**Hand-over note: five-axis gantry waterjet cutting machine**

The customer repairs and builds pressure vessels, and makes its own workshop machines. It wants 12 five-axis gantry waterjets a year, each with tank, control cabinet, console and pump unit. They will cut nozzle and manway openings, with weld bevels, in dished ends, and blank large plates.

What they need:

- Cutting field 4000 x 4000 mm, with 800 mm of vertical travel upward from the support grid.
- Rapid moves of 20 m/min over the field and 10 m/min vertically.
- Jet tilt up to 60 degrees in any direction. The head must go once round an opening without stopping to unwind.
- Work up to 600 mm high must pass under the machine at any position.
- The grid carries 1000 kg/m² over the whole field. It lies no higher than 900 mm, so that people can reach the work.
- Cut contours within 0.5 mm, because the openings are welded without further machining.
- The pump is settled: 4130 bar, 3.8 l/min, 37 kW, 400 V three-phase. The cutting head must stand that pressure.

The workshop:

- The gantry with its tank must fit a bay of 7 x 7 m, 4.2 m high. Pump and console may stand outside the bay.
- The crane lifts 2.5 t.
- Spray and garnet get everywhere. Guides and drives must survive that.
- Whatever the jet eats away must be replaceable without cutting or welding.

Safety:

- Operators load from the front. If somebody reaches in there, the jet must be off before the hand arrives, by ISO 13855.
- An emergency stop must also let the pressure out of the line.

The designer's answer:

I start with the weights, because they differ so much. The grid may carry 16 t over its 16 m². For the jet to lose its force the tank needs about 600 mm of water, which over 4.17 x 4.37 m is another 10.9 t. The jet itself pushes back with only 55 N: 3.7 l/min, or 0.062 kg/s, at about 900 m/s. So the tank has to be strong and the gantry has to be stiff, and they should not share a structure.

**Keeping 27 tonnes off the rails**

Rails on the tank rim would save two side frames, but every vessel end set down on the grid would then bend the guides. I stand the tank on seven bearers of its own, and it touches the gantry nowhere. Each bearer is a 100 x 80 x 4 tube on four levelling feet. The grid rests on eight carriers, whose posts stand over every second bearer. The worst foot takes about 22 kN: 16.2 from the posts and 5.4 from water and tank. It is rated at 40. Counted as separate simple spans, the bearer sees 3.7 kN m on a section modulus of 34 cm³, or about 108 MPa.

A moving table is out: a 4 m table that travels 4 m needs over 8 m of floor. A cantilever arm would leave the front open, but 1.86 kN of carriage and head at the end of a 4.5 m arm bends a 250 x 250 x 10 tube by 3 mm. The same tube as a bridge, on seats 5.34 m apart, sags 0.3 mm. The height sensor rides on the same slide, so it maps the work with that sag included. The closed section matters as well, because the carriage hangs in front of the beam. About 650 N m twists it by 0.08 mrad, which is 0.09 mm at the grid. A wide-flange beam of that size has roughly a hundredth of the torsional stiffness.

The side frames are ladders of 200 x 200 x 10 tube, 5900 long, with trusses at front and rear to hold them upright. One X motor's peak of 8 kN moves a frame 0.014 mm through bending of its four legs.

**Driving 4 metres in garnet**

For X and Y I compare rack and ball screw. A 40 mm screw, simply supported over 4.6 m, whirls near 230 rpm, so 20 m/min would need a lead of almost 90 mm. I take module 2 helical racks instead, with 200 mm per pinion turn behind a 20:1 reducer, so the motor runs at 2000 rpm. Each 4.8 N m servo gives 4.8 x 20 x 0.95 / 0.0318, a good 2850 N. X has one on each side.

Braking is the hard case. The bridge with all it carries is about 0.96 t, and the two rotors reflect another 0.88 t, so 5 m/s² takes 9.2 kN of the 16 kN peak. From 333 mm/s the axis stands in 11 mm. The switch flags begin 5 mm past the field and the buffers stand at 20. That leaves 4 mm, or 12 ms, for switch and CNC to react, which is to be tested; if they are slower, the drives have force left to brake harder.

Z is short and must hold a weight, so there a 25 x 10 screw is right. A 3.2 N m servo gives 1800 N against about 640 N of slide and head, and the motor's brake holds it without power.

The X rails lie under steel covers, and the trucks reach round from outside. Bellows close Y and Z. The racks have felt wipers on both sides of each pinion.

**Tilting without moving**

With an ordinary fork, whose tilt axis lies perhaps 250 mm above the nozzle tip, a 60 degree tilt throws the tip 217 mm sideways. The linear axes would have to chase it, and the field would shrink. I lay the A axis at 45 degrees to the upright C axis and let both pass through the tool point. Turning A by 90 degrees then tilts the jet by 60, and the tip stays put. C turns 400 degrees each way, enough for a full opening.

Both axes use one hollow module: frameless motor, 100:1 strain wave gear, crossed-roller bearing and brake. It gives 0.64 x 100 x 0.7, a good 44 N m. About 3 kg of cutting head and 3 kg of spare load, even if all of it hung 0.2 m off the slanted axis, would ask for 6 x 9.81 x 0.2 x sin 45° = 8 N m on A. C reaches its 330 degrees a second at 5500 rpm, above the 3000 rpm where the motor's full torque ends. In the C module, pressure tube, garnet hose, air hose and the A motor's lead go down through an 18 mm tube that turns with the output, clear of the fast shaft.

The collimating tube is the most highly stressed piece that I make. At the 14.3 mm necks behind its end cones, on a 5 mm bore, 4130 bar gives √3 x 413 x 14.3² / (14.3² − 5²) = 815 MPa. I make it of 17-4PH aged to H1075, which yields at about 860, and proof-test it at 6200 bar to prestress the bore. Each opening of the valve loads it afresh, so the CNC is to count the strokes, and to lock the jet until the tube is changed once a safe share of its tested life is used.

**Twelve a year**

At this volume no casting pattern pays. Frames, tank and bridge are sawn tube and laser-cut S235, welded. The rail beds go on as 20 mm flats; the frame is stress-relieved, and the beds are then milled and ground to 16. The long rails of X and Y lie against datum pins, those of Z against milled shoulders. Carriage, slide and wrist plates are milled 6061, which keeps moving mass down, and the modules are turned. Covers are folded sheet; rail covers, apron and splash guard have slotted holes, which take up the scatter of their long rows of screws.

Rails, racks, motors, reducers, valves, swivels and pump are bought. Power and signals run through two energy chains. The pressure line is 6.35 mm tube on the fixed stretches and spiral-wire hose over the floor and where it rolls, since tube would yield at the rolling bends.

Assembly starts with side frames and trusses. Bearers are levelled in the open, and the tank is lowered onto them. Rails, trucks, bridge, carriage, slide and wrist follow, then cables and covers. In service the slats lift out by hand and the wall liners hang on six screws each. To reach the floor plates one must lift the slats and unscrew the carriers. The larger plates weigh 83 kg and the liners about 70, so both are crane jobs.

**Against the brief**

- Field, vertical travel and speeds: met. 4000 x 4000 x 800 mm, 20 and 10 m/min.
- Tilt: 60 degrees is met inside the field, **missed at its edge**. To keep 600 mm of water ahead of the liner, the jet may lean only 8 degrees toward a wall at the side of the field. The full 60 starts 435 mm further in. Both figures are for a cut at grid height: at 60 degrees the jet moves 173 mm sideways for each 100 mm it falls, so on top of work 600 mm high the full 60 starts only 1.47 m in.
- Full turn round an opening: met, with 800 degrees in all.
- Work height: met. With Z up, 800 mm is free under the nozzle and 905 under the bridge.
- Grid load and height: met, by the foot and bearer figures above. The carriers, 8 mm thick and 90 deep under their slots, see about 130 MPa over their 1280 mm spans. They and the bearers are of S235, which yields at 235. The grid is at 770 mm.
- Contour within 0.5 mm: to be tested. I estimate just under 0.1 mm of wrist deflection for 20 N at the tip.
- Pressure: to be tested. 815 MPa is only 5% under yield, and at the cones' 7.1 mm tips the same sum gives 1420. Prestress from the proof test cannot carry that alone: the seats must hold the tips from outside, which has to be worked out first. Fatigue life is open too.
- Bay: met. 5.99 x 6.18 m, 3.69 m high.
- Crane: met. The bare tank is the heaviest lift, about 1.75 t. At 4.3 x 4.5 m it is a wide load on the road.
- Spray protection: covered as described; its life is to be tested.
- Wear parts: met for slats, carriers, liners and floor plates, which are loose or screwed. **Missed** for the carrier posts: they are welded to the floor, and their tops stand only 125 mm below the grid, where the jet still cuts.
- Front guarding: the curtain stands 290 mm from the furthest position of an upright jet. 2000 mm/s x 0.13 s asks for 260 if the curtain resolves 14 mm, and for 8 more with each millimetre above that. A quick-exhaust valve at the air cylinder is there to reach that time, which is to be tested. For a leaning jet the distance is **missed**: over work 600 mm high, the water before the front liner still allows 8.6 degrees at the field's edge, and the jet comes within 240 mm of the curtain's lower end. Before release the CNC must limit the forward lean by this distance too. The curtain ends at 2100 mm. One that ended at 1780 could be reached over to a jet that starts as high as 1570, and would have to stand 1600 mm/s x 0.13 s + 750 = 958 mm away. A sheet lip on the apron closes the 75 mm under the curtain.
- Pressure release: met by a spring-opened dump valve on the pump.

Guarding of the sides and rear is **missed**: the sides have only 1470 mm walls, open for 600 mm behind their panels, and the rear a 1330 mm railing. Reaching over or through those, or over the front curtain to the parts of the head that move above 1800 mm, still needs its own assessment.

Four things come next. None is in the model below yet, and all hold up its release, the last because it sets the tank's size:

1. Guarding: fence the sides and rear within the bay, with heights and distances from ISO 13857. To be worked out are the CNC's limit on the forward lean, the fence's line between the moving trucks and the edge of the bay, an interlocked door to the cabinet, the openings for hoses and cables, and the reach over the curtain to the moving head.
2. Collimating tube: work out how the seats hold the cones' tips, then pressure-cycle samples until they fail, and set the number of strokes at which the CNC locks the jet to a safe share of what they stood.
3. Carrier posts: screw them on instead of welding them, so that they can be exchanged. To be worked out is a foot that holds them upright under the full grid, keeps the floor tight and lies deep enough to be spared by the jet.
4. Tilt: ask the buyer whether the full 60 degrees from 435 mm inside the field, and from 1.47 m on the tallest work, is enough. If not, the tank grows by 435 mm on each side, which frees the edge for thin plate but not for tall work; the gantry is made longer and a little wider to clear it, within the bay, and the bare tank's weight is checked again against the crane's 2.5 t.

design.py (build123d, millimetres) builds the pieces and their assembly, and ends with product, the parts list, where each made piece names the folder of its shop programs. Its other words: bodies: what moves as one, the first standing still; joins: how the copies of a body hold; joints: a tree, each at 0 in the pose drawn; after: joints that move first; holds_by: the pair that keeps a setting, or hand, or load; stops: copies that meet at the end of a range; couples: gears, screws, belts and cables; cables: drawn only; order: each copy with the way it comes from, and how far; show: about six seconds of the product at work; stands: false if it is held, hung or bolted down; mounted: what a wall, door or bench holds; beside: lies by the product; slings: cloth or cord fast to two bodies; carries: the load of its use; yearly: how many are made in a year; spec: the ratings, loads, sizes and flows of such a product; drives: what moves each axis; tools: tool points with their payload. Part 1 of 6:

FILE: design.py
import math
from contextlib import contextmanager
from functools import cache

from build123d import *


X, Y, Z = Vector(1, 0, 0), Vector(0, 1, 0), Vector(0, 0, 1)


def both(v):
    return (-v, v)


def row(count, pitch):
    return tuple((i - (count - 1) / 2) * pitch for i in range(count))


def grid(xs, ys, zs):
    xs, ys, zs = (v if isinstance(v, tuple) else (v,) for v in (xs, ys, zs))
    return [Vector(x, y, z) for x in xs for y in ys for z in zs]


def circle(count, d, z, start=0):
    return [Vector(d / 2, 0, z).rotate(Axis.Z, start + i * 360 / count) for i in range(count)]


def shift(points, by):
    return [p + by for p in points]


def steps(z, *lengths):
    """A turned contour as (diameter, z), from z on through each (diameter, up to z)."""
    points = []
    for d, end in lengths:
        points += [(d, z), (d, end)]
        z = end
    return points


# ISO metric screws: pitch, clearance hole, cap head, key, counterbore
PITCH = {3: 0.5, 4: 0.7, 5: 0.8, 6: 1, 8: 1.25, 10: 1.5, 12: 1.75, 24: 3}
CLEAR = {3: 3.4, 4: 4.5, 5: 5.5, 6: 6.6, 8: 9, 10: 11, 12: 13.5}
HEAD = {3: 5.5, 4: 7, 5: 8.5, 6: 10, 8: 13, 10: 16, 12: 18}
KEY = {3: 2.5, 4: 3, 5: 4, 6: 5, 8: 6, 10: 8, 12: 10}
SINK = {4: 7.5, 5: 9.5, 6: 11, 8: 14.5, 10: 17.5}
CLINCH_HOLE = 6.4  # for a self-clinching nut M5
BUTTON_HEAD = {3: (5.7, 1.65), 4: (7.6, 2.2), 5: (9.5, 2.75), 6: (10.5, 3.3)}
SCREW_SLOT = 10  # for the M6 screws of long sheets; it lies under the head
DOWEL_SLOT = (2, 0.03)  # a slot is so much longer and wider than its dowel
EDGE_BREAK = 0.3  # ground at 45 degrees on the cut edges of sheet that a hand can reach

# Travel: the limit switches trip in the overrun beyond the field, and the buffers end it
FIELD, OVERRUN, Z_OVERRUN = 4000, 20, 5
REACH = FIELD / 2 + OVERRUN
TOOL = Vector(-130, -400, 1470)
Z_DOWN, Z_UP = 701, 100 + Z_OVERRUN  # the lower stop is hard, and keeps the nozzle 2 above the grid
C_RANGE, A_RANGE, A_SLANT = 400, 90, 45

# Side frames: ladders of square tube
TUBE, TUBE_WALL, CAP = 200, 10, 10
FRAME_X, FRAME_Y, FRAME_LONG = 2690, 700, 5900
SILL_Z, BEAM_Z = 170, 1270
BEAM_TOP = BEAM_Z + TUBE / 2
FRONT, BACK = FRAME_Y - FRAME_LONG / 2, FRAME_Y + FRAME_LONG / 2
LEG_HIGH = BEAM_Z - SILL_Z - TUBE
LEG_Y = (FRONT + TUBE / 2, 250, 2650, BACK - TUBE / 2)
PAD, PAD_THICK, FOOT_TOP = 80, 25, 45
ANCHOR_AT = 150
TIE, TIE_HIGH, TIE_WALL, TIE_PLATE = 120, 80, 6, 8
TIE_LONG = 2 * FRAME_X + TUBE
TIE_BOLTS = (60, 58)
BRACE, BRACE_SLANT, BRACE_X = 40, 35, row(6, 875)
PILLAR_X, PILLAR_Z, PILLAR_DEEP, PILLAR_WALL = 2720, (865, 2297), 120, 5
BARRIER_Z = (2150, 2270)
CURTAIN_Z, CURTAIN_SCREWS, CURTAIN_DEEP, CURTAIN_SLOT = (900, 2100), (950, 2050), 28, 8
FRAME_EARTH_Y, TANK_EARTH, FEED_Y = 2400, (-2120, 2050), 1700  # earth screws, and the pressure line under the sill
GUIDE_Y, GUIDE_LONG, GUIDE_WIDE, GUIDE_Z = -50, 1450, 120, (30, 120, 200)  # floor, inner and outer edge of the hose's trough
GUIDE_SCREWS, GUIDE_SECTIONS = grid(0, both(450), 105), grid(0, row(2, GUIDE_LONG), 0)
RAILING_Z, RAILING_LONG, POST_X, POST, HEAVY_WALL = 1330, 5280, 2300, 60, 6
GUARD_X, GUARD_SCREWS = (-800, 2570), (-700, 350, 1400, 2450)

# Cladding
SHEET = 2
APRON_Y, APRON_Z, APRON_PITCH = -2380, (125, 825), 1880
APRON_SCREWS, APRON_SCREW_Z = (-885, 0, 885), 160
APRON_X = tuple(x + s for x in row(3, APRON_PITCH) for s in APRON_SCREWS)
UPPER_TIE_Z = APRON_Z[1] - SHEET - TIE_HIGH / 2
PANEL_LONG, PANEL_Y, PANEL_PROUD = 1998, (-1050, 950), 24
PANEL_Z, PANEL_LEDGE, PANEL_SCREW_Z = (125, 1293), (165, 1260), (140, 1280)
PANEL_SCREWS = (-850, 0, 850)
COVER_Z, COVER_WIDE, COVER_SCREW_Z = (1297, 1470), 127, 1325
COVER_SCREWS = row(6, 1000)

# Tank; the water that fills it to just under the grid is left out
TANK_X, TANK_Y, RIM_Z, RIM = 2150, 2250, 880, 60
WALL, FLOOR, FLOOR_Z = 5, 6, 150
WET_Z = FLOOR_Z + FLOOR
BEARER_Y, BEARER_FEET = row(7, 640), (-1850, -600, 600, 1850)
RIBS = row(5, 900)
CARRIER_Z, CARRIER_THICK, CLAMP_HOLES = (590, 740), 8, row(10, 350)
CARRIER_POSTS, POST_THICK, POST_FOOT, POST_SCREW_Z = BEARER_Y[::2], 12, 160, 615
GRID_Z, SLAT_HIGH, SLAT_THICK, SLAT_LONG, SLAT_X = 770, 100, 3, 2076, 1040
SLAT_Y, SLAT_NOTCHES, NOTCH_DEEP, SLOT_PLAY = row(85, 50), row(4, 672), 10, 0.6
# Each carrier's place, and the side that its posts stand on
CARRIERS = [(s + n, math.copysign(1, n)) for s in both(SLAT_X) for n in SLAT_NOTCHES]
POSTS_X = tuple(x + side * (CARRIER_THICK + POST_THICK) / 2 for x, side in CARRIERS)
WET_X, WET_Y = TANK_X - RIM - WALL, TANK_Y - RIM - WALL
WEAR, LINER, LINER_Z, LINER_SCREWS, LINER_SCREW_Z = 4, 3, (165, 865), row(6, 800), 805  # the screws pass the wall under the rim and above the water
OVERFLOW, DRAIN, SOCKET = (1920, 780), (1920, 200), 60.3
SOCKET_LONG = 100

# Rails and racks come in butted lengths, and are drawn as one
# Profile rails: width, height, screw, hole pitch, holes, depth under the screw's head
X_RAIL, Y_RAIL, Z_RAIL = (34, 29, 8, 80, 58, 17), (28, 26, 8, 80, 57, 14), (23, 22, 6, 60, 21, 13)
# Their blocks: width, length, height over the rail's foot, screw, hole spacing across and along, thread depth
X_BLOCK, Y_BLOCK, Z_BLOCK = (100, 112, 48, 10, 82, 62, 18), (60, 97, 45, 8, 40, 40, 11), (48, 84, 40, 6, 35, 35, 8)
SHOULDER, DATUM, DATUM_PINS = 4, 6, row(10, 480)  # every rail is pushed against a shoulder, or against a row of datum pins as high

# Rack drive: module 2 helical, 30 teeth, 200 a turn, behind a planetary reducer
PINION_TURN, REDUCTION = 200, 20
PINION_R = PINION_TURN / (2 * math.pi)
RACK, RACK_LINE, RACK_HOLES = 24, 22, row(34, 125)
RACK_HOLE_AT, RACK_PINS = 9, row(8, 500)  # two dowels to each length
DRIVE_PLATE, DRIVE_CLAMPS, DRIVE_NOTCH = (130, 200, 15), grid(both(40), both(82), 0), 62
GUARD_BOLTS = grid(15, both(49), -DRIVE_PLATE[2])
OILER_Y, OILER_SCREWS = both(80), grid((-10, 10), 0, 0)
REDUCER_D, REDUCER_LONG, REDUCER_PILOT, REDUCER_BOLTS = 115, 140, 80, circle(4, 100, 0, 45)
# Servo flanges: square, pilot, bolt circle, shaft, length
RACK_SERVO, Z_SERVO = (130, 110, 145, 22, 170), (100, 95, 115, 19, 215)
BUFFER = 30

# X axis, across the side beam from its middle, outward
BED, BED_THICK, BED_LONG = (-80, 100), 16, 4800
WELD_STOCK = 4  # the flats of beds and strips are so much thicker until they are welded on and machined
BED_TOP = BEAM_TOP + BED_THICK
X_RAIL_AT, X_RACK_AT, X_SWITCH_AT = -25, BED[1] - RACK, 48
X_DATUMS = grid(X_RAIL_AT - (X_RAIL[0] + DATUM) / 2, DATUM_PINS, 0)
X_RACK_PINS = grid(X_RACK_AT + RACK_HOLE_AT, RACK_PINS, 0)
X_STOP, X_STOP_SCREWS = (30, 60, 70), grid(0, (28, 48), 0)
RACK_COVER, RACK_COVER_LONG, RACK_COVER_SCREWS = (59, 108), 1450, grid(64, row(3, 600), 0)
RACK_COVERS = grid(0, row(3, RACK_COVER_LONG), 0)
RACK_COVER_HOLES = [at + s for at in RACK_COVERS for s in RACK_COVER_SCREWS]
X_PINION_AT = X_RACK_AT + RACK_LINE + PINION_R
TRUCK_Z = BED_TOP + X_BLOCK[2]
TRUCK_X, TRUCK_HALF, TRUCK_THICK, X_BLOCKS = (-85, 215), 275, 24.5, both(215)
CHEEK_Y, CHEEK_THICK, CHEEK_TOP = 120, 20, 271
SEAT_X, SEAT_HALF, SEAT_THICK = (-88, 50), 170, 20
SEAT_BOLTS, SEAT_DOWELS = grid((-62, 24), both(150), 0), grid(-19, both(150), 0)
BRACKET_SCREWS, BRACKET_Y, BRACKET_WIDE, BRACKET_SHEET = (130, 180), 250, 45, 6
CHEEK_SCREWS = grid((-5, 35), CHEEK_THICK / 2, 205)
BRACKET_HOLES = grid(BRACKET_SCREWS, both(BRACKET_Y), TRUCK_THICK)
END_COVER_SCREWS = both(150)
FLAG_LONG = 60
FLAG_AT = FIELD / 2 + 5 + FLAG_LONG / 2
X_STOPS = [Pos(X_RAIL_AT, 0, 0) * Rot(0, 0, a) * Pos(0, REACH + TRUCK_HALF + BUFFER, 0) for a in (0, 180)]
X_BUFFER_Z = X_BLOCK[2] + TRUCK_THICK / 2

# Bridge, about the middle of its beam
BRIDGE_Y, BRIDGE_Z = TOOL.Y + FRAME_Y, 1870
BRIDGE, BRIDGE_LONG, STRIP = 250, 2 * (FRAME_X + SEAT_X[1]), 12
Y_RAILS, Y_RACK_AT = both(75), -90
Y_DATUMS, Y_RACK_PINS = grid(DATUM_PINS, -STRIP, -(Y_RAIL[0] + DATUM) / 2), grid(RACK_PINS, RACK_HOLE_AT, STRIP)
Y_PINION_AT = Y_RACK_AT + RACK_LINE + PINION_R
Y_FACE = -(BRIDGE / 2 + STRIP + Y_BLOCK[2])
Y_SWITCH = Vector(170, 10, 0)
END_X, END_THICK, END_HALF, END_HIGH = 2588, 12, 222, 200
CABLE_WINDOW = ((132, 210), (-52, 28))
COVER_WAY = ((-210, -122), (330, 425))
SHOULDER_Z, SKIRT_Z = 1880, 1375
# Bellows: half width, front, back, depth of a pleat, ears
Y_BELLOWS = (193, -196, 60, 28, ((-179, 72), (179, 72), (-100, -208), (100, -208)))
Z_BELLOWS = (120, -77, -2, 28, ((-111, 8), (111, 8)))
BELLOWS_FRAME, Y_FOLDS, Z_FOLDS = 3, 92, 20  # a fold opens to 48 and shuts to 3

# Energy chains and their troughs
CHAIN_WIDE, CHAIN_HIGH, CHAIN_LINK, TROUGH = 120, 45, 62.5, 3
X_CHAIN_AT, X_CHAIN_R, X_CHAIN_Y = 3010, 125, (-100, 1800)
X_TROUGH_LONG, X_TROUGH_WIDE, X_TROUGH_SCREWS = 2000, 288, row(5, 400)
X_TROUGH_Y = (BACK - 1.5 * X_TROUGH_LONG, BACK - X_TROUGH_LONG / 2)
X_TROUGH_HOLES = tuple(y + s for y in X_TROUGH_Y for s in X_TROUGH_SCREWS)
Y_CHAIN_AT, Y_CHAIN_X, HOSE_LANE = 290, (-700, 1250), 260
Y_TROUGH_Z, Y_TROUGH_WIDE, Y_TROUGH_LONG, Y_TROUGH_SCREWS = -58, 290, 1720, row(3, 600)
Y_TROUGH_X = row(3, Y_TROUGH_LONG)
Y_TROUGH_HOLES = grid(tuple(x + s for x in Y_TROUGH_X for s in Y_TROUGH_SCREWS), BRIDGE / 2, Y_TROUGH_Z + 65)
CHAIN_SCREWS = grid(22, both(25), 0)
# The loom: each lead's diameter and its place across and above the middle of the chains
LEADS = {"X1": (12, -21, -7), "X2": (12, -7, -7), "Y": (12, 7, -7), "Z": (12, 21, -7), "X1 switch": (4, -35, 5), "X2 switch": (4, -30, 5), "C": (9, -22, 6), "A": (9, -11, 6), "bus": (6, -2, 6)}
LOOM = {**LEADS, "air": (6, 5, 6), "garnet": (10, 15, 7)}
RISER_X = -FRAME_X - TUBE / 2 - 63

# Carriage, about its plate's back, level with the middle of the bridge beam
CARRIAGE_HALF, CARRIAGE_THICK, CARRIAGE_Z, Y_BLOCKS = 250, 25, (-185, 730), both(200)
DECK_Z, DECK_THICK, SIDE_THICK = 185, 20, 10
DECK_SCREWS = grid((-220, 80, 150, 220), -CARRIAGE_THICK, DECK_Z + DECK_THICK / 2)
SIDE_SCREWS = grid(0, -CARRIAGE_THICK / 2, (-150, 0, 150)) + grid(0, (60, 200), DECK_Z + DECK_THICK / 2)
COLUMN_X, COLUMN_Z = -65, -170
COLUMN_SCREWS = grid((COLUMN_X - 60, COLUMN_X + 60), 0, (-140, 20, 260, 460, 660))
CHAIN_END_X = 170
PIPE_ARM_Z, PIPE_ARM_SCREWS, ELBOW_X = 440, (190, 230), 410
COUPLING_SCREWS, COUPLING_AXIS, COUPLING_PORT = grid(both(12), 0, 0), 24, 34
CARRIAGE_BOX = Vector(200, -CARRIAGE_THICK, 650)
BOX_SCREWS = grid(both(36), 0, 0)

# Z column, about the foot of its front face
COLUMN, COLUMN_DEEP, COLUMN_WALL, COLUMN_HIGH, SKIM = 200, 98, 10, 1380, 1  # tube 200 x 100, skimmed front and back and at both ends
LID, LID_HALF = 20, 118
LID_SCREWS = grid(both(95), (30, 70), 0) + grid(both(50), 93.5, 0)
Z_RAILS, Z_RAIL_MID, RISER, RISER_WIDE = both(65), 710, 20, 40
RISER_SEAT, COLUMN_SEAT = (-Z_RAIL[0] / 2, RISER_WIDE / 2), (Z_RAILS[1] - RISER_WIDE / 2, COLUMN / 2)
LEAD, SCREW_D, SCREW_Y = 10, 25, -30
Z_STOP, Z_BUFFER, Z_BUFFER_AT = 74, 70, Vector(33, -14, 0)
Z_SWITCHES, Z_SWITCH_Y = (Z_STOP + 1, COLUMN_HIGH - Z_BUFFER - 2), 35
FIXED_BOLTS = circle(4, 70, 0, 45)
LANTERN_HIGH, LANTERN_SPIGOT, LANTERN_RECESS = 110, 100, 3
HOOD_TOP, HOOD_FRONT, HOOD_BACK, HOOD_SCREWS = 1990, -102, 84, (-60, 55)
Z_SOCKET = Vector(0, SCREW_Y + Z_SERVO[0] / 2 + 36, COLUMN_HIGH + LID + LANTERN_HIGH + Z_SERVO[4] - 30)

# Z slide, in the same frame
SADDLE_Y, SADDLE_THICK, SADDLE_HALF, WIPER = -(RISER + Z_BLOCK[2]), 20, 120, 10
SADDLE_Z = (Z_STOP + Z_DOWN + WIPER, COLUMN_HIGH - Z_BUFFER - Z_UP - WIPER)
Z_BLOCKS = (SADDLE_Z[0] + 50, SADDLE_Z[1] - 50)
SLIDE_Y = SADDLE_Y - SADDLE_THICK
SLIDE_FACE = SLIDE_Y - 20
NUT_HIGH, NUT_FOOT = 50, 10
NUT_Z = SADDLE_Z[0] + NUT_FOOT  # the nut block stands on the lower saddle end, and backs it where it meets the stop
NUT_BOLTS = grid(both(18), both(18), 0)
NUT_BLOCK_SCREWS = grid(both(31), SLIDE_Y, (NUT_Z + 12, NUT_Z + 38))
SLIDE_SCREWS = grid(both(105), SLIDE_FACE, (875, 980, 1085))
SLIDE_DOWELS = [Vector(-105, SLIDE_FACE, 930), Vector(105, SLIDE_FACE, 1035)]
WIPER_SCREWS = grid(both(100), (SADDLE_Y + SLIDE_Y) / 2, 0)
SLIDE_OUTLINE = [(-125, 1180), (-125, 600), (-20, 600), (-20, 290), (260, 290), (260, 1180)]
# The board's case, about the middle of its front. It is welded shut, and opens by a lid beside the hopper
CASE, CASE_Z, CASE_WAY, CASE_BACK, CASE_POST = (240, 365, 98), 995, ((62, 89), (-30, 90)), 3, 12
CASE_AT, CASE_X = Vector(0, SLIDE_FACE - CASE_POST - CASE[2], CASE_Z), -35
CASE_POSTS = grid((CASE_X - 40, CASE_X + 40), SLIDE_FACE, (CASE_Z - 115, CASE_Z + 125))
CASE_WINDOW, CASE_LID, CASE_SCREWS, CASE_SEAL = (110, 290), (150, 330), grid((CASE_X - 65, CASE_X + 65), 0, row(3, 145)), 2
BOARD, BOARD_Z, BOARD_HOLES = (100, 80, 1.6), 1050, grid(both(45), both(35), 0)
BOARD_PLUGS = [(50, 0), (0, -40), (50, -20), (50, 20)]  # bus, sensors and the two valves
VALVES_AT = Vector(195, SLIDE_FACE, 960)
SLIDE_BOX = Vector(210, SLIDE_FACE, 440)
PROBE_AT, PROBE_SCREWS = Vector(228, SLIDE_FACE, 30), grid(0, 0, (280, 315))

# Head, about the tool point
COLUMN_AT = Vector(TOOL.X + COLUMN_X, BRIDGE_Y + Y_FACE - CARRIAGE_THICK - COLUMN_DEEP, BRIDGE_Z + COLUMN_Z)
HEAD_BACK = COLUMN_AT.Y + SLIDE_FACE - TOOL.Y
C_FACE, A_FACE = 560, 185
FORK_HALF, MOUNT_THICK, BRACKET_THICK, FORK_THICK = 65, 15, 12, 10
FLANGE_Z, FLANGE_BOLTS = 48, circle(6, 112, 0, 30)
MOUNT_Z = C_FACE + FLANGE_Z - MOUNT_THICK
SHELF_Z, SHELF_THICK, BRACKET_FRONT = 1020, 12, -70
BRACKET_X = both(FORK_HALF + BRACKET_THICK / 2)
BRACKET_SCREWS_Z = (620, 745, 870, 995)
MOUNT_SCREWS_Y, SHELF_SCREWS_Y = (-50, 100, 250), both(50)
FEEDER_AT, FEEDER_HIGH = Vector(40, 120, SHELF_Z + SHELF_THICK), 130
FEEDER_SCREWS, FUNNEL_SCREWS = grid((-25, 10), 0, 0), circle(4, 84, 0, 45)
SWIVEL_SCREWS, SWIVEL_INLET = grid(both(13), 0, 0), Vector(35, 0, -20)
SHELF_ELBOW = Pos(87, 0, 0) * Rot(0, 0, 90)  # it takes the pull of the pressure hose off the swivel's tube
SWIVEL_LIFT, GARNET_BARB = 28, 32  # the A swivel stands so far off its module that a spanner reaches its gland
C_STEM_FOOT, A_STEM_FOOT = -135, -24
YOKE_HALF, YOKE_THICK, YOKE_SCREWS, RING_SCREWS = 55, 28, both(35), both(47)
YOKE_DOWELS, RING_DOWELS, MOUNT_DOWELS, BRACKET_DOWELS_Z = both(48), both(58), (55, 200), (680, 930)  # they make A meet C at the tool point
STRAIN_AT, STRAIN_SCREWS = Vector(0, 150, MOUNT_Z + 45), grid(0, both(28), 0)
FORK_OUTLINE = [(-55, 560), (-55, 385), (40, 385), (80, 340), (100, 200), (200, 100), (218, 118), (175, 300), (55, 560)]
SHIELD_SCREWS = grid(both(FORK_HALF + FORK_THICK / 2), -YOKE_HALF, (405, 520))
WEB_SPAN, WEB_SCREWS = (4, 130), grid(both(FORK_HALF + FORK_THICK / 2), (12, 122), 0)  # a web on the cheeks' front edges, up from the ring, braces them sideways
ARM_Z, ARM_HALF, ARM_PAD = (150, 180), 30, 15

# Rotary module for C and A, along its axis from the output face. Its flanges, cover and outer screws are set in flange sealant
MODULE_D = 100
HUB_SCREWS, ARM_SCREWS, HUB_DOWEL = circle(8, 45, 0, 22.5), circle(4, 45, 0, 45), circle(1, 45, 0)
CAP_SCREWS, FLEX_SCREWS, SPLINE_SCREWS = circle(8, 83, 0), circle(10, 28, 0), circle(12, 75, 0, 7.5)
TIE_SCREWS, BRAKE_SCREWS, COVER_RADIALS = circle(6, 92.5, 0), circle(3, 53, 0, 60), circle(3, 2, 0, 30)
LEAD_HOLE, GLAND_AT, LUG_AT = Vector(-34.5, 0, 0), Vector(-32, 0, 0), Vector(28, 0, 0)
BEARING_Z, SPLINE_Z, STATOR_Z, MODULE_LONG = (58, 89), 40, 70, 138
# Turned pieces: outside and inside contour
FLEX_PILOT = 22
HUB = steps(-4, (24.96, 0), (56, 10), (34.98, 30), (FLEX_PILOT - 0.02, 32.5)), steps(-4, (20.1, 32.5))
FRONT_CAP = steps(2, (MODULE_D - 0.4, 11.5)), steps(2, (72, 9), (64, 10), (95.04, 11.5))
GEAR_HOUSING = steps(12, (MODULE_D - 0.04, FLANGE_Z), (124, 58)), steps(12, (95, 25), (68, SPLINE_Z), (85.02, 58))
MOTOR_HOUSING = steps(55, (84.98, 58), (MODULE_D, 92)), steps(55, (34, BEARING_Z[0] - 0.3), (37.02, 65), (78, STATOR_Z), (85.04, 92))
END_SHIELD = steps(89, (84.98, 92), (MODULE_D, 100), (77.96, 106)), steps(BEARING_Z[1], (36.98, 96), (34, 106))
ROTOR_SHAFT = steps(SPLINE_Z, (24.05, 47), (25.01, 65), (28, STATOR_Z), (39.96, 84), (28, BEARING_Z[1]), (25.01, 97), (24.05, 128)), steps(SPLINE_Z, (21, 128))
ROTOR_SEATS = (24.05, 25.01, 39.96)
MODULE_COVER = steps(100, (84, MODULE_LONG)), steps(100, (78, 132), (22, 134), (28, MODULE_LONG))
LANTERN = steps(0.5 - LANTERN_RECESS, (LANTERN_SPIGOT - 0.03, 0), (135, LANTERN_HIGH)), steps(0.5 - LANTERN_RECESS, (Z_SERVO[1] + 0.04, LANTERN_HIGH))
FUNNEL = steps(0, (104, 48), (124, 60)), [(14, 0), (14, 6), (90, 50), (100.4, 50), (100.4, 60)]
LID_SPIGOT, LID_TOP, LID_GAP, LID_RODS, LID_VENT = 14, 26, 1.7, circle(3, 112, 0), Vector(-28, 0, 0)
HOPPER_LID = [(84, 0), (89, 6), (89, LID_SPIGOT), (124, LID_SPIGOT), (124, LID_TOP)], []
HOPPER = (100, 5, 300)
# Cutting head, up from the tool point. The tube's ends are the ground cones of a 9/16 inch high-pressure joint: 59 degrees in seats of 60
# At 4130 bar the bore under its undercuts (17.7 on 5) bears 777 MPa, and bursts at three times that pressure. It is proof-tested at 6200 bar, which prestresses the bore
TUBE_ENDS, CONE_TIP, CONE_ROOT, COLLIMATOR_SEAT = (100, 213), 7.1, 14.3, 21.96
CONE_LONG = round((CONE_ROOT - CONE_TIP) / 2 / math.tan(math.radians(29.5)), 2)
LOWER_CONE = [(CONE_TIP, TUBE_ENDS[0]), (CONE_ROOT, TUBE_ENDS[0] + CONE_LONG), (CONE_ROOT, 108)]
UPPER_CONE = [(CONE_ROOT, 205), (CONE_ROOT, TUBE_ENDS[1] - CONE_LONG), (CONE_TIP, TUBE_ENDS[1])]
COLLIMATOR = LOWER_CONE + steps(108, (20, 123), (17.7, 127), (20, 138), (28, ARM_Z[0]), (COLLIMATOR_SEAT, 175), (17.7, 178.5), (20, 205)) + UPPER_CONE, steps(TUBE_ENDS[0], (5, TUBE_ENDS[1]))
BODY_D, BODY_SEATS, CHAMBER_Z, ORIFICE_Z = 32, (7.16, 9.52), 81, 97
MIXING_BODY = steps(52, (16, 65), (13.7, 69), (BODY_D, 123)), steps(52, (BODY_SEATS[0], CHAMBER_Z), (BODY_SEATS[1], ORIFICE_Z), (18.5, 105.5), (20, 123))
NOZZLE_NUT = [(14, 38), (24, 46), (24, 66)], [(7.6, 38), (7.6, 42), (12, 48), (14.5, 48), (14.5, 51), (16, 51), (16, 66)]
COLLIMATOR_THREADS = ((20, 1.5, 108, 123), (20, 1.5, 178.5, 205))
COLLIMATOR_FLATS, BODY_FLATS, NUT_FLATS = (24, (138, ARM_Z[0])), (30, (111, 123)), (22, (56, 66))  # across, and from and to
FOCUS_D, GARNET_Z, INLET_Z, VALVE_LIFT = 7.14, 86, 225, 3
NEEDLE_D, VALVE_SEAT, VALVE_SEAT_Z, PISTON_D, VALVE_FOOT, AIR_PORT = 2, 1.2, 217, 63, 192, Vector(-45, 0, 287.5)
PORT_D, PORT_PITCH, PORT_DEEP = 9.73, 0.907, 8  # air port G1/8
EXHAUST_STUD, EXHAUST_LONG = 6, 32  # quick-exhaust valve

# Cabinet between the rear left legs, about the foot of its back
CABINET, CABINET_AT = (660, 330, 868), Vector(-FRAME_X + TUBE / 2 - 2, 3100, SILL_Z + TUBE / 2)
CABINET_FEET = grid(both(250), (-60, -140), 0)
PANEL_POSTS = grid(both(280), -SHEET, (60, 800))
DOOR_Z, DOOR_DEEP, DOOR_GAP, DOOR_FRAME, DOOR_OPENS = (5, 863), 14, 2, 30, 110
DOOR_FACE = -CABINET[1] - DOOR_GAP - DOOR_DEEP
HINGES, HINGE_LEAF = grid(-CABINET[0] / 2 - 6, DOOR_FACE - 6, (130, 738)), 6
HINGE_SCREWS, LEAF_SCREWS = grid(6, 47, both(16)), grid(44, 6, both(16))
LATCHES = grid(275, DOOR_FACE, (200, 620))
GEAR_THICK, STANDOFF = 5, 20
GEAR_Y = -SHEET - STANDOFF - GEAR_THICK
FLOOR_SLOT, ROOF_SLOT, DRIP_EDGE = (both(75), (-290, -240)), (both(30), (-310, -212)), 30
# What comes in through the floor: diameter and place
INCOMING = {"tank earth": (5, -64), "mains": (22, -45), "frame earth": (5, -25), "stop": (6, -12), "console": (10, 10), "pump": (10, 30), "left curtain": (5, 50), "right curtain": (5, 60)}
VENTS, VENT_HOLE, VENT_SCREWS = (Vector(-190, 0, 150), Vector(170, 0, 740)), 125, grid(both(70), 0, both(70))
SHELL_EARTH, DOOR_EARTH = Vector(SHEET - CABINET[0] / 2, -200, 120), Vector(-260, 0, 300)
# Its gear: name, width, depth, height, places (x, z)
SWITCHGEAR = [("Servo drive", 70, 180, 190, [(-225, 660), (-140, 660), (-55, 660), (30, 660)]), ("Wrist drive", 45, 130, 160, [(115, 660), (180, 660)]),
              ("CNC", 180, 150, 190, [(-170, 400)]), ("Power supply", 70, 125, 125, [(0, 400)]), ("Safety relay", 23, 115, 100, [(80, 400)]),
              ("Contactor", 45, 95, 85, [(140, 400), (200, 400)]), ("Terminal row", 300, 50, 55, [(0, 170)])]
SIDE_SWITCHES = grid(CABINET[0] / 2, -265, (650, 520))

# Console, about the foot of its post
CONSOLE_AT, CONSOLE_TURN = Vector(-2050, -3050, 0), 27
STAND, STAND_Z, CASTORS = 60, 170, grid(both(280), (-200, 180), 0)
RUNNER_Y, KEYBOARD_Z, KEYBOARD_LIP = (-225, 205), 1215, (-230, -25)
DESK, DESK_Z, DESK_FRONT = (540, 382), 1481, -87
SCREEN_X, SCREEN, SCREEN_SCREWS = -50, (410, 340), grid(both(197), 0, both(120))
BUTTON_X, BUTTON_Z, BUTTON_HOLE = 225, (1590, 1520, 1440, 1365), 22.5
WING_SCREWS, PENDANT_HOLE, BUSH_HOLE = grid(0, -48, both(120)), 240, 25
WING_HALF, PENDANT_HALF = 160, 70

# Pump unit, about its front right corner; the workpiece, about its middle
PUMP_AT, DOME_AT = Vector(-3650, -1400, 0), Vector(385, 190, GRID_Z)
PUMP_BOLTS = {"Pump hood": grid((-490, -330), 1470, 965), "Intensifier": grid((-240, -20), (460, 880), 965), "Pump motor": grid((-700, -200), 240, 125), "Pump filters": grid((-450, -270), 60, 125)}
CONTROL_BOLTS, BEACON = grid(-265, 420, (1300, 1600)), Vector(-140, 60, 1800)
DUMP_AT, DUMP_BOLTS, DUMP_AXIS, DUMP_PORT, DUMP_DRAIN = Vector(-400, 1500, 480), grid(both(50), 0, 0), 45, 45, 38
HOSE_BRIDGE = (1250, 240, 45)
DOME_R, CROWN_R, KNUCKLE_R, DOME_SKIRT, DOME_WALL = 1065, 1550, 300, 45, 5
KNUCKLE_LEAN = math.asin((DOME_R - KNUCKLE_R) / (CROWN_R - KNUCKLE_R))
CROWN_Z = DOME_SKIRT - (CROWN_R - KNUCKLE_R) * math.cos(KNUCKLE_LEAN)
DOME_HOLES = ((340, 27, 15), (55, 37, 7), (50, 46, 2))


# ---------------------------------------------------------------- features

def facing(point, out):
    return Location(Plane(origin=point, z_dir=out))


def block(xs, ys, zs, mode=Mode.ADD):
    with Locations((sum(xs) / 2, sum(ys) / 2, sum(zs) / 2)):
        Box(*(abs(b - a) for a, b in (xs, ys, zs)), mode=mode)


def rod(points, out, d, length, mode=Mode.ADD):
    """Cylinders that stand on the points."""
    with Locations(*[facing(p, out) for p in (points if isinstance(points, list) else [points])]):
        Cylinder(d / 2, length, align=(Align.CENTER, Align.CENTER, Align.MIN), mode=mode)


def bore(points, out, d, depth):
    rod(points, -out, d, depth, Mode.SUBTRACT)


def clearance(points, out, m, depth, sunk=False):
    bore(points, out, CLEAR[m], depth)
    if sunk:
        bore(points, out, SINK[m], m + 0.5)


def drilled(points, out, d, depth):
    """A blind hole with the drill's point."""
    bore(points, out, d, depth)
    with Locations(*[facing(p - out * depth, -out) for p in points]):
        Cone(d / 2, 0, d / 2 / math.tan(math.radians(59)), align=(Align.CENTER, Align.CENTER, Align.MIN), mode=Mode.SUBTRACT)


def tapped(points, out, m, depth):
    """A blind thread, drilled three pitches deeper."""
    bore(points, out, m, depth)
    drilled(points, out, round(m - PITCH[m], 2), depth + 3 * PITCH[m])


def shape(points, radius=0, inner=0):
    """An outline with its outer and its inner corners rounded."""
    area = sum(a[0] * b[1] - b[0] * a[1] for a, b in zip(points, points[1:] + points[:1]))
    points = points if area > 0 else points[::-1]
    with BuildSketch() as s:
        Polygon(*[p[:2] for p in points], align=None)
        for a, b, c in zip(points[-1:] + points, points, points[1:] + points[:1]):
            turn = (b[0] - a[0]) * (c[1] - b[1]) - (b[1] - a[1]) * (c[0] - b[0])
            if r := b[2] if len(b) > 2 else radius if turn > 0 else inner:
                fillet(s.vertices().sort_by_distance((*b[:2], 0))[0], r)
    return s.sketch


def rectangle(us, vs, radius=0):
    return shape([(us[0], vs[0]), (us[1], vs[0]), (us[1], vs[1]), (us[0], vs[1])], radius)


def slab(sketch, normal, span, mode=Mode.ADD):
    """A sketch in (y, z), (x, z) or (x, y), extruded along X, Y or Z over the span."""
    plane = Plane.YZ if normal == X else Plane.XZ if normal == Y else Plane.XY
    extrude(Pos(normal * span[0]) * (plane * sketch), amount=span[1] - span[0], dir=normal, mode=mode)


def hollow(w, h, wall):
    """The section of a cold-formed tube."""
    with BuildSketch() as s:
        RectangleRounded(w, h, 2 * wall)
        RectangleRounded(w - 2 * wall, h - 2 * wall, wall, mode=Mode.SUBTRACT)
    return s.sketch


def folded(points, t, r=None):
    """The section of a bent sheet whose thickness lies to the left of the line through the points."""
    r, line = r or t, [Vector(*p) for p in points]
    ways = [(b - a).normalized() for a, b in zip(line, line[1:])]
    near, far = [], []
    for p, a, b in zip(line, ways[:1] + ways, ways + ways[-1:]):
        q, turn = p + Z.cross(a + b) * (t / (1 + a.dot(b))), a.cross(b).Z
        radii = (0, 0) if abs(turn) < 1e-9 else (r + t, r) if turn > 0 else (r, r + t)
        near.append((p.X, p.Y, radii[0]))
        far.append((q.X, q.Y, radii[1]))
    return shape(near + far[::-1])


def tray(w, h, deep, y=0):
    """A sheet with four folded sides: its face at y, open toward +Y."""
    u = lambda v: [(-v / 2, y + deep), (-v / 2, y), (v / 2, y), (v / 2, y + deep)]
    slab(folded(u(w), SHEET), Z, both(h / 2 - 2 * SHEET - 1))
    slab(folded([(b, a) for a, b in u(h)][::-1], SHEET), X, both(w / 2 - 2 * SHEET - 1))


def section(contours, edge=0.4):
    """Half the section of a turned piece as (diameter, z), with its square outer corners chamfered."""
    outside, inside = contours
    points = outside + (inside[::-1] or [(0, outside[-1][1]), (0, outside[0][1])])
    line, out = [Vector(d / 2, z) for d, z in points], []
    for i, (a, b, c) in enumerate(zip(line[-1:] + line, line, line[1:] + line[:1])):
        u, v = (b - a).normalized(), (c - b).normalized()
        drilled_bore = i >= len(outside) and b.X <= 8
        square = u.cross(v).Z > 0.999 and not drilled_bore and min((b - a).length, (c - b).length) > 1.1 * edge
        out += [b - u * edge, b + v * edge] if square else [b]
    return [(round(2 * p.X, 3), round(p.Y, 3)) for p in out]


def turned(contours, edge=0.4, mode=Mode.ADD):
    revolve(Plane.XZ * shape([(d / 2, z) for d, z in section(contours, edge)]), Axis.Z, mode=mode)


def ring(outer, inner, zs):
    turned((steps(zs[0], (outer, zs[1])), steps(zs[0], (inner, zs[1]))), 0.2)


def hexagon(flats, zs, mode=Mode.ADD):
    with BuildSketch() as s:
        RegularPolygon(flats / 2, 6, major_radius=False)
    slab(s.sketch, Z, zs, mode)


def flats(across, zs):
    for s in both(1):
        block(both(across), (s * across / 2, s * across), zs, Mode.SUBTRACT)


def slot(at, length, width, angle=0):
    with BuildSketch() as s:
        with Locations(at):
            SlotOverall(length, width, rotation=angle)
    return s.sketch


def screw_slots(places, level, normal, span):
    """A long row of M6 screws: each slot lies along the row, and takes up the scatter of its length."""
    for along in places:
        slab(slot((along, level), SCREW_SLOT, CLEAR[6]), normal, span, Mode.SUBTRACT)


def hole_and_slot(pins, d, normal, span):
    """Through a plate, for a pair of dowels: a reamed hole locates it, and a slot that points at the hole stops its turning."""
    first, second = (Vector(p.Y if normal == X else p.X, p.Z) for p in pins)
    bore(pins[0] + normal * (span[1] - pins[0].dot(normal)), normal, d, span[1] - span[0])
    angle = math.degrees(math.atan2(second.Y - first.Y, second.X - first.X))
    slab(slot(second, d + DOWEL_SLOT[0], d + DOWEL_SLOT[1], angle), normal, span, Mode.SUBTRACT)


def block_holes(size):
    """The four screws of a guide block that runs along Y."""
    return grid(both(size[4] / 2), both(size[5] / 2), 0)


def rail_holes(size):
    return row(size[4], size[3])


def moved(place, points):
    return [(place * Pos(p)).position for p in points]


C_MODULE = Pos(0, 0, C_FACE) * Rot(0, 0, 180)
A_MODULE = Rot(-A_SLANT, 0, 0) * Pos(0, 0, A_FACE)
A_AXIS = Z.rotate(Axis.X, -A_SLANT)
WEB_HEAD, WEB_FOOT = (Vector(0, y, z) for y, z in FORK_OUTLINE[3:5])
WEB_AT = Location(Plane(WEB_FOOT, X, X.cross(WEB_HEAD - WEB_FOOT)))


# ---------------------------------------------------------------- side frames

def panel_screws(z):
    return tuple(y + s - FRAME_Y for y in PANEL_Y for s in PANEL_SCREWS), z


def make_side_beam():
    with BuildPart() as p:
        slab(hollow(TUBE, TUBE, TUBE_WALL), Y, both(FRAME_LONG / 2 - CAP))
        for s in both(1):
            bore(grid(s * TUBE / 2, *panel_screws(PANEL_SCREW_Z[1] - BEAM_Z)) + grid(s * TUBE / 2, COVER_SCREWS, COVER_SCREW_Z - BEAM_Z), X * s, 6, TUBE_WALL)
        bore(shift(grid(-TUBE / 2, X_TROUGH_HOLES, COVER_SCREW_Z), -Vector(0, FRAME_Y, BEAM_Z)), -X, 6, TUBE_WALL)
    return p.part


def make_sill():
    with BuildPart() as p:
        slab(hollow(TUBE, TUBE, TUBE_WALL), Y, both(FRAME_LONG / 2 - CAP))
        for s in both(1):
            bore(grid(s * TUBE / 2, *panel_screws(PANEL_SCREW_Z[0] - SILL_Z)), X * s, 6, TUBE_WALL)
        bore(grid(0, tuple(y - FRAME_Y for y in LEG_Y), -TUBE / 2), -Z, 25, TUBE_WALL)
        bore(shift(moved(Pos(CABINET_AT) * Rot(0, 0, -90), CABINET_FEET), Vector(FRAME_X, -FRAME_Y, -SILL_Z)), Z, 8, TUBE_WALL)
        bore(grid(both((PIPE_ARM_SCREWS[1] - PIPE_ARM_SCREWS[0]) / 2), FEED_Y - FRAME_Y, -TUBE / 2), -Z, 6, TUBE_WALL)
        bore(Vector(0, FRAME_EARTH_Y - FRAME_Y, TUBE / 2), Z, 5, TUBE_WALL)
        bore([at + s + Vector(TUBE / 2, GUIDE_Y - FRAME_Y, -SILL_Z) for at in GUIDE_SECTIONS for s in GUIDE_SCREWS], X, 6, TUBE_WALL)
    return p.part


def make_leg():
    with BuildPart() as p:
        slab(hollow(TUBE, TUBE, TUBE_WALL), Z, (0, LEG_HIGH))
        bore(grid(0, TUBE / 2, 40), Y, 6.6, TUBE_WALL)  # vent
    return p.part


def make_front_leg():
    with BuildPart() as p:
        add(make_leg())
        z = UPPER_TIE_Z - SILL_Z - TUBE / 2
        bore(grid(both(TIE_BOLTS[0]), -TUBE / 2, (z - TIE_BOLTS[1], z + TIE_BOLTS[1])), -Y, 10, TUBE_WALL)
    return p.part


def make_beam_cap():
    with BuildPart() as p:
        slab(rectangle(both(TUBE / 2), both(TUBE / 2), 2 * TUBE_WALL), Y, both(CAP / 2))
        bore(grid(row(3, TIE_BOLTS[0]), CAP / 2, both(TIE_BOLTS[1])), Y, 10, CAP)
    return p.part


def make_foot_pad():
    with BuildPart() as p:
        block(both(PAD / 2), both(PAD / 2), (0, PAD_THICK))
        bore(Z * PAD_THICK, Z, 24, PAD_THICK)
    return p.part


def make_rail_bed():
    # Bed and strips are set to a laser line within 0.3 and stitch-welded (leg 5, 50 in 150); then their tops are milled and ground on the stress-relieved weldment, and their holes made in line.
    # Datum pins stand in place of milled shoulders
    with BuildPart() as p:
        block(BED, both(BED_LONG / 2), (-BED_THICK, 0))
        bore(grid(X_RAIL_AT, rail_holes(X_RAIL), 0), Z, X_RAIL[2], BED_THICK)
        bore(grid(X_RACK_AT + RACK_HOLE_AT, RACK_HOLES, 0), Z, 6, BED_THICK)
        bore(X_DATUMS + X_RACK_PINS, Z, DATUM, BED_THICK)
        bore([s for at in X_STOPS for s in moved(at, X_STOP_SCREWS)], Z, 10, BED_THICK)
        tapped(RACK_COVER_HOLES, Z, 4, 9)
    return p.part


def make_x_stop():
    # It stands at the rail's end, under the rail cover, where no hand rests
    with BuildPart() as p:
        wide, long, high = X_STOP
        block(both(wide / 2), (0, long), (0, high))
        tapped([Z * X_BUFFER_Z], -Y, 8, 14)
        clearance(X_STOP_SCREWS, -Z, 10, high)
    return p.part


def make_rack_cover():
    # A roof over the teeth and the screws of the rack, which the pinion runs under
    with BuildPart() as p:
        web, top = X_RACK_AT - 2, RACK + 1.5
        slab(folded([(RACK_COVER[0], 0), (web, 0), (web, top), (RACK_COVER[1], top)], SHEET), Y, both((RACK_COVER_LONG - 1) / 2))
        clearance(RACK_COVER_SCREWS, -Z, 4, SHEET)
    return p.part


def make_switch_flag():
    with BuildPart() as p:
        block(both(10), both(FLAG_LONG / 2), (0, 10))
    return p.part


def make_cross_tie():
    with BuildPart() as p:
        slab(hollow(TIE, TIE_HIGH, TIE_WALL), X, both(TIE_LONG / 2))
        xs = tuple(x + s for x in row(3, APRON_PITCH) for s in APRON_SCREWS)
        bore(grid(xs, -TIE / 2, APRON_SCREW_Z - SILL_Z), -Y, 6, TIE_WALL)
        bore(grid(xs, 0, TIE_HIGH / 2), Z, 6, TIE_WALL)
    return p.part


def make_tie_plate():
    with BuildPart() as p:
        slab(rectangle(both(TUBE / 2 - 10), both(80), 5), Y, (-TIE_PLATE, 0))
        clearance(grid(both(TIE_BOLTS[0]), 0, both(TIE_BOLTS[1])), Y, 10, TIE_PLATE)
    return p.part


def make_tie_cap():
    with BuildPart() as p:
        slab(rectangle(both(TIE / 2 - 2), both(TIE_HIGH / 2 - 2), 2 * TIE_WALL - 2), X, both(1.5))
    return p.part


def make_tie_stub():
    with BuildPart() as p:
        slab(hollow(POST, POST, 3), Z, (FOOT_TOP + PAD_THICK, SILL_Z - TIE_HIGH / 2))
    return p.part


def make_tie_brace():
    with BuildPart() as p:
        rise = (UPPER_TIE_Z - SILL_Z - TIE_HIGH) / 2
        half, mitre = rise / math.sin(math.radians(BRACE_SLANT)), BRACE / 2 / math.tan(math.radians(BRACE_SLANT))
        slab(hollow(BRACE, BRACE, 3), X, both(half + mitre))
        slab(shape([(mitre - half, -BRACE / 2), (half + mitre, -BRACE / 2), (half - mitre, BRACE / 2), (-half - mitre, BRACE / 2)]), Z, both(BRACE), Mode.INTERSECT)
    return p.part


def make_railing_post():
    with BuildPart() as p:
        slab(hollow(POST, POST, 3), Z, (0, RAILING_Z - POST - UPPER_TIE_Z - TIE_HIGH / 2))
    return p.part


def make_railing():
    with BuildPart() as p:
        slab(hollow(POST, POST, HEAVY_WALL), X, both(RAILING_LONG / 2))
        bore(grid(GUARD_SCREWS, 0, POST / 2), Z, 6, HEAVY_WALL)
    return p.part


def make_splash_guard():
    with BuildPart() as p:
        slab(folded([(-POST / 2 - 6, -85), (-POST / 2 - 6, 0), (POST / 2 - 6, 0)], SHEET), X, GUARD_X)
        screw_slots(GUARD_SCREWS, 0, Z, (0, SHEET))
    return p.part


def make_pillar():
    with BuildPart() as p:
        slab(hollow(TUBE, PILLAR_DEEP, PILLAR_WALL), Z, (0, PILLAR_Z[1] - PILLAR_Z[0]))
        bolts = grid(both(TIE_BOLTS[0] / 2), 0, tuple(BEAM_Z + z - PILLAR_Z[0] for z in both(TIE_BOLTS[1])))
        clearance(shift(bolts, Y * PILLAR_DEEP / 2), Y, 10, PILLAR_WALL)
        bore(shift(bolts, -Y * PILLAR_DEEP / 2), -Y, 22, PILLAR_WALL)  # ways in for screws and key
        for s in both(1):
            bore(grid(s * TUBE / 2, 0, tuple(z - PILLAR_Z[0] for z in BARRIER_Z + CURTAIN_SCREWS)), X * s, 5, PILLAR_WALL)
    return p.part


def make_pillar_cap():
    with BuildPart() as p:
        slab(rectangle(both(TUBE / 2 - 2), both(PILLAR_DEEP / 2 - 2), 2 * PILLAR_WALL - 2), Z, (0, 3))
    return p.part


def make_apron_panel():
    with BuildPart() as p:
        high = APRON_Z[1] - APRON_Z[0]
        slab(folded([(TIE - 2, 0), (0, 0), (0, -high)], SHEET, 8), X, both(APRON_PITCH / 2 - 0.5))
        clearance(grid(APRON_SCREWS[1], 0, APRON_SCREW_Z - APRON_Z[1]), -Y, 6, SHEET)
        clearance(grid(APRON_SCREWS[1], SHEET + TIE / 2, 0), Z, 6, SHEET)
        screw_slots(APRON_SCREWS[::2], APRON_SCREW_Z - APRON_Z[1], Y, (0, SHEET))
        screw_slots(APRON_SCREWS[::2], SHEET + TIE / 2, Z, (-SHEET, 0))
    return p.part


def make_apron_lip():
    # It closes the gap under the light curtain, from pillar to pillar
    with BuildPart() as p:
        slab(folded([(48, 0), (84, 0), (84, CURTAIN_Z[0] - 2 - APRON_Z[1])], SHEET), X, both(PILLAR_X - TUBE / 2 - 3))
        clearance(grid(0, SHEET + TIE / 2, SHEET), Z, 6, SHEET)
        screw_slots([x for x in APRON_X[1:-1] if x], SHEET + TIE / 2, Z, (0, SHEET))
    return p.part


def make_side_panel():
    with BuildPart() as p:
        low, high = PANEL_LEDGE
        out = PANEL_PROUD - SHEET
        slab(folded([(0, PANEL_Z[1]), (0, high), (out, high), (out, low), (0, low), (0, PANEL_Z[0])], SHEET), Y, both(PANEL_LONG / 2))
        clearance(grid(SHEET, PANEL_SCREWS, PANEL_SCREW_Z), X, 6, SHEET)
    return p.part


def make_rail_cover():
    with BuildPart() as p:
        slab(folded([(COVER_WIDE - SHEET, 0), (-SHEET, 0), (-SHEET, COVER_Z[0] - COVER_Z[1])], SHEET), Y, both(FRAME_LONG / 2))
        screw_slots(COVER_SCREWS, COVER_SCREW_Z - COVER_Z[1], X, (-SHEET, 0))
    return p.part


def make_hose_guide():
    # The pressure hose of X rolls in it, off the floor and away from the tank
    with BuildPart() as p:
        floor, inner, outer = GUIDE_Z
        slab(folded([(0, inner), (0, floor), (GUIDE_WIDE, floor), (GUIDE_WIDE, outer)], SHEET), Y, both((GUIDE_LONG - 1) / 2))
        clearance(GUIDE_SCREWS, -X, 6, SHEET)
        bore(shift(GUIDE_SCREWS, X * GUIDE_WIDE), X, 16, SHEET)  # for screw and driver
    return p.part


X_CHAIN_LOW = COVER_Z[0] + TROUGH
TROUGH_WAY = ((-110, -16), tuple(CABINET_AT.Y - X_TROUGH_Y[1] + v for v in (-60, 30)))


def make_x_trough():
    with BuildPart() as p:
        slab(folded([(-X_TROUGH_WIDE, 18), (-X_TROUGH_WIDE, -TROUGH), (0, -TROUGH), (0, 48)], TROUGH), Y, both(X_TROUGH_LONG / 2 - 0.5))
        clearance(grid(0, X_TROUGH_SCREWS, COVER_SCREW_Z - X_CHAIN_LOW), X, 6, TROUGH)
        clearance([Vector(FRAME_X + TUBE / 2 - X_CHAIN_AT + s.Y, X_CHAIN_Y[0] - X_TROUGH_Y[0] + s.X, 0) for s in CHAIN_SCREWS], Z, 6, TROUGH)
        slab(rectangle(*TROUGH_WAY, 10), Z, (-TROUGH, 0), Mode.SUBTRACT)  # cable way
    return p.part


# ---------------------------------------------------------------- tank

def make_tank_floor():
    with BuildPart() as p:
        block(both(TANK_X / 2), both(TANK_Y), (0, FLOOR))
        bore(Vector(TANK_EARTH[0] + TANK_X / 2, TANK_EARTH[1], FLOOR), Z, 5, FLOOR)  # outside the wall
    return p.part


def make_bearer():
    with BuildPart() as p:
        slab(hollow(100, FLOOR_Z - FOOT_TOP - PAD_THICK, 4), X, both(TANK_X))
        bore(grid(BEARER_FEET, 0, -40), -Z, 25, 4)
    return p.part


def make_side_wall():
    with BuildPart() as p:
        block(both(WALL / 2), both(TANK_Y - RIM), (0, RIM_Z - 6 - WET_Z))
        bore(grid(WALL / 2, LINER_SCREWS, LINER_SCREW_Z - WET_Z), X, 6, WALL)
    return p.part


def make_front_wall():
    with BuildPart() as p:
        block(both(WET_X), both(WALL / 2), (0, RIM_Z - 6 - WET_Z))
        bore(grid(LINER_SCREWS, WALL / 2, LINER_SCREW_Z - WET_Z), Y, 6, WALL)
    return p.part


def make_rear_wall():
    with BuildPart() as p:
        add(make_front_wall())
        bore([Vector(x, WALL / 2, z - WET_Z) for x, z in (OVERFLOW, DRAIN)], Y, SOCKET, WALL)
    return p.part


def make_tank_socket():
    with BuildPart() as p:
        rod(Vector(), Z, SOCKET, SOCKET_LONG)
        bore(Vector(), -Z, SOCKET - 8, SOCKET_LONG)
    return p.part

def rim(half):
    with BuildPart() as p:
        slab(hollow(RIM, RIM, 3), X, both(half))
        slab(shape([(-half, -RIM / 2), (half, -RIM / 2), (half - RIM, RIM / 2), (RIM - half, RIM / 2)]), Z, both(RIM), Mode.INTERSECT)
    return p.part


def make_end_rim():
    return rim(TANK_X)


def make_side_rim():
    return rim(TANK_Y)


def make_tank_rib():
    with BuildPart() as p:
        slab(hollow(RIM, RIM, 3), Z, (0, RIM_Z - RIM - WET_Z))
    return p.part


def make_carrier_post():
    with BuildPart() as p:
        screw = POST_SCREW_Z - WET_Z
        slab(shape([(-POST_FOOT / 2, 0), (POST_FOOT / 2, 0), (40, screw + 30), (-40, screw + 30)]), X, both(POST_THICK / 2))
        bore(Vector(POST_THICK / 2, 0, screw), X, 12, POST_THICK)
    return p.part


def make_slat_carrier():
    # Its slots lean by their play. Every other carrier is turned round, so that a slat is nipped between them and cannot rock
    with BuildPart() as p:
        high = CARRIER_Z[1] - CARRIER_Z[0]
        floor, half = GRID_Z - SLAT_HIGH + NOTCH_DEEP - CARRIER_Z[0], SLAT_THICK / 2
        block(both(CARRIER_THICK / 2), both(WET_Y - LINER - 4), (0, high))
        with BuildSketch() as slots:
            with Locations(*[(y, 0) for y in SLAT_Y]):
                add(shape([(-half - SLOT_PLAY, floor), (half, floor), (half + SLOT_PLAY, high), (-half, high)]))
        slab(slots.sketch, X, both(CARRIER_THICK), Mode.SUBTRACT)
        clearance(grid(CARRIER_THICK / 2, CARRIER_POSTS, POST_SCREW_Z - CARRIER_Z[0]), X, 12, CARRIER_THICK)
        bore(grid(CARRIER_THICK / 2, CLAMP_HOLES, floor / 2), X, 14, CARRIER_THICK)  # for the hooks of work clamps
    return p.part


def make_slat():
    with BuildPart() as p:
        block(both(SLAT_LONG / 2), both(SLAT_THICK / 2), (0, SLAT_HIGH))
        with Locations(*grid(SLAT_NOTCHES, 0, 0)):
            Box(CARRIER_THICK + 1, SLAT_THICK, 2 * NOTCH_DEEP, mode=Mode.SUBTRACT)
    return p.part


def wear_plate(wide):
    """It lies across the tank, from a row of posts on, and is notched round them."""
    with BuildPart() as p:
        block(both(WET_X - 5), (0.5, wide - 0.5), (0, WEAR))
        with Locations(*grid(POSTS_X, 0, 0)):
            Box(POST_THICK + 8, POST_FOOT + 8, 2 * WEAR, mode=Mode.SUBTRACT)
    return p.part


def make_wear_plate():
    return wear_plate(BEARER_Y[1] - BEARER_Y[0])


def make_end_wear_plate():
    return wear_plate(WET_Y - 5 - CARRIER_POSTS[-1])


def liner(half):
    """A wall's wear plate, hung on screws above the water."""
    with BuildPart() as p:
        block(both(half), (-LINER, 0), LINER_Z)
        screw_slots(LINER_SCREWS, LINER_SCREW_Z, Y, (-LINER, 0))
    return p.part


def make_side_liner():
    return liner(WET_Y - 1)


def make_front_liner():
    return liner(WET_X - LINER - 1)


def make_rear_liner():
    with BuildPart() as p:
        add(make_front_liner())
        bore(Vector(OVERFLOW[0], 0, OVERFLOW[1]), Y, SOCKET + 10, LINER)
        block([DRAIN[0] + v for v in both(40)], (-LINER, 0), (LINER_Z[0], DRAIN[1] + 40), Mode.SUBTRACT)
    return p.part


# ---------------------------------------------------------------- trucks and bridge

X_BLOCK_SCREWS = [h + Vector(X_RAIL_AT, y, TRUCK_THICK) for y in X_BLOCKS for h in block_holes(X_BLOCK)]
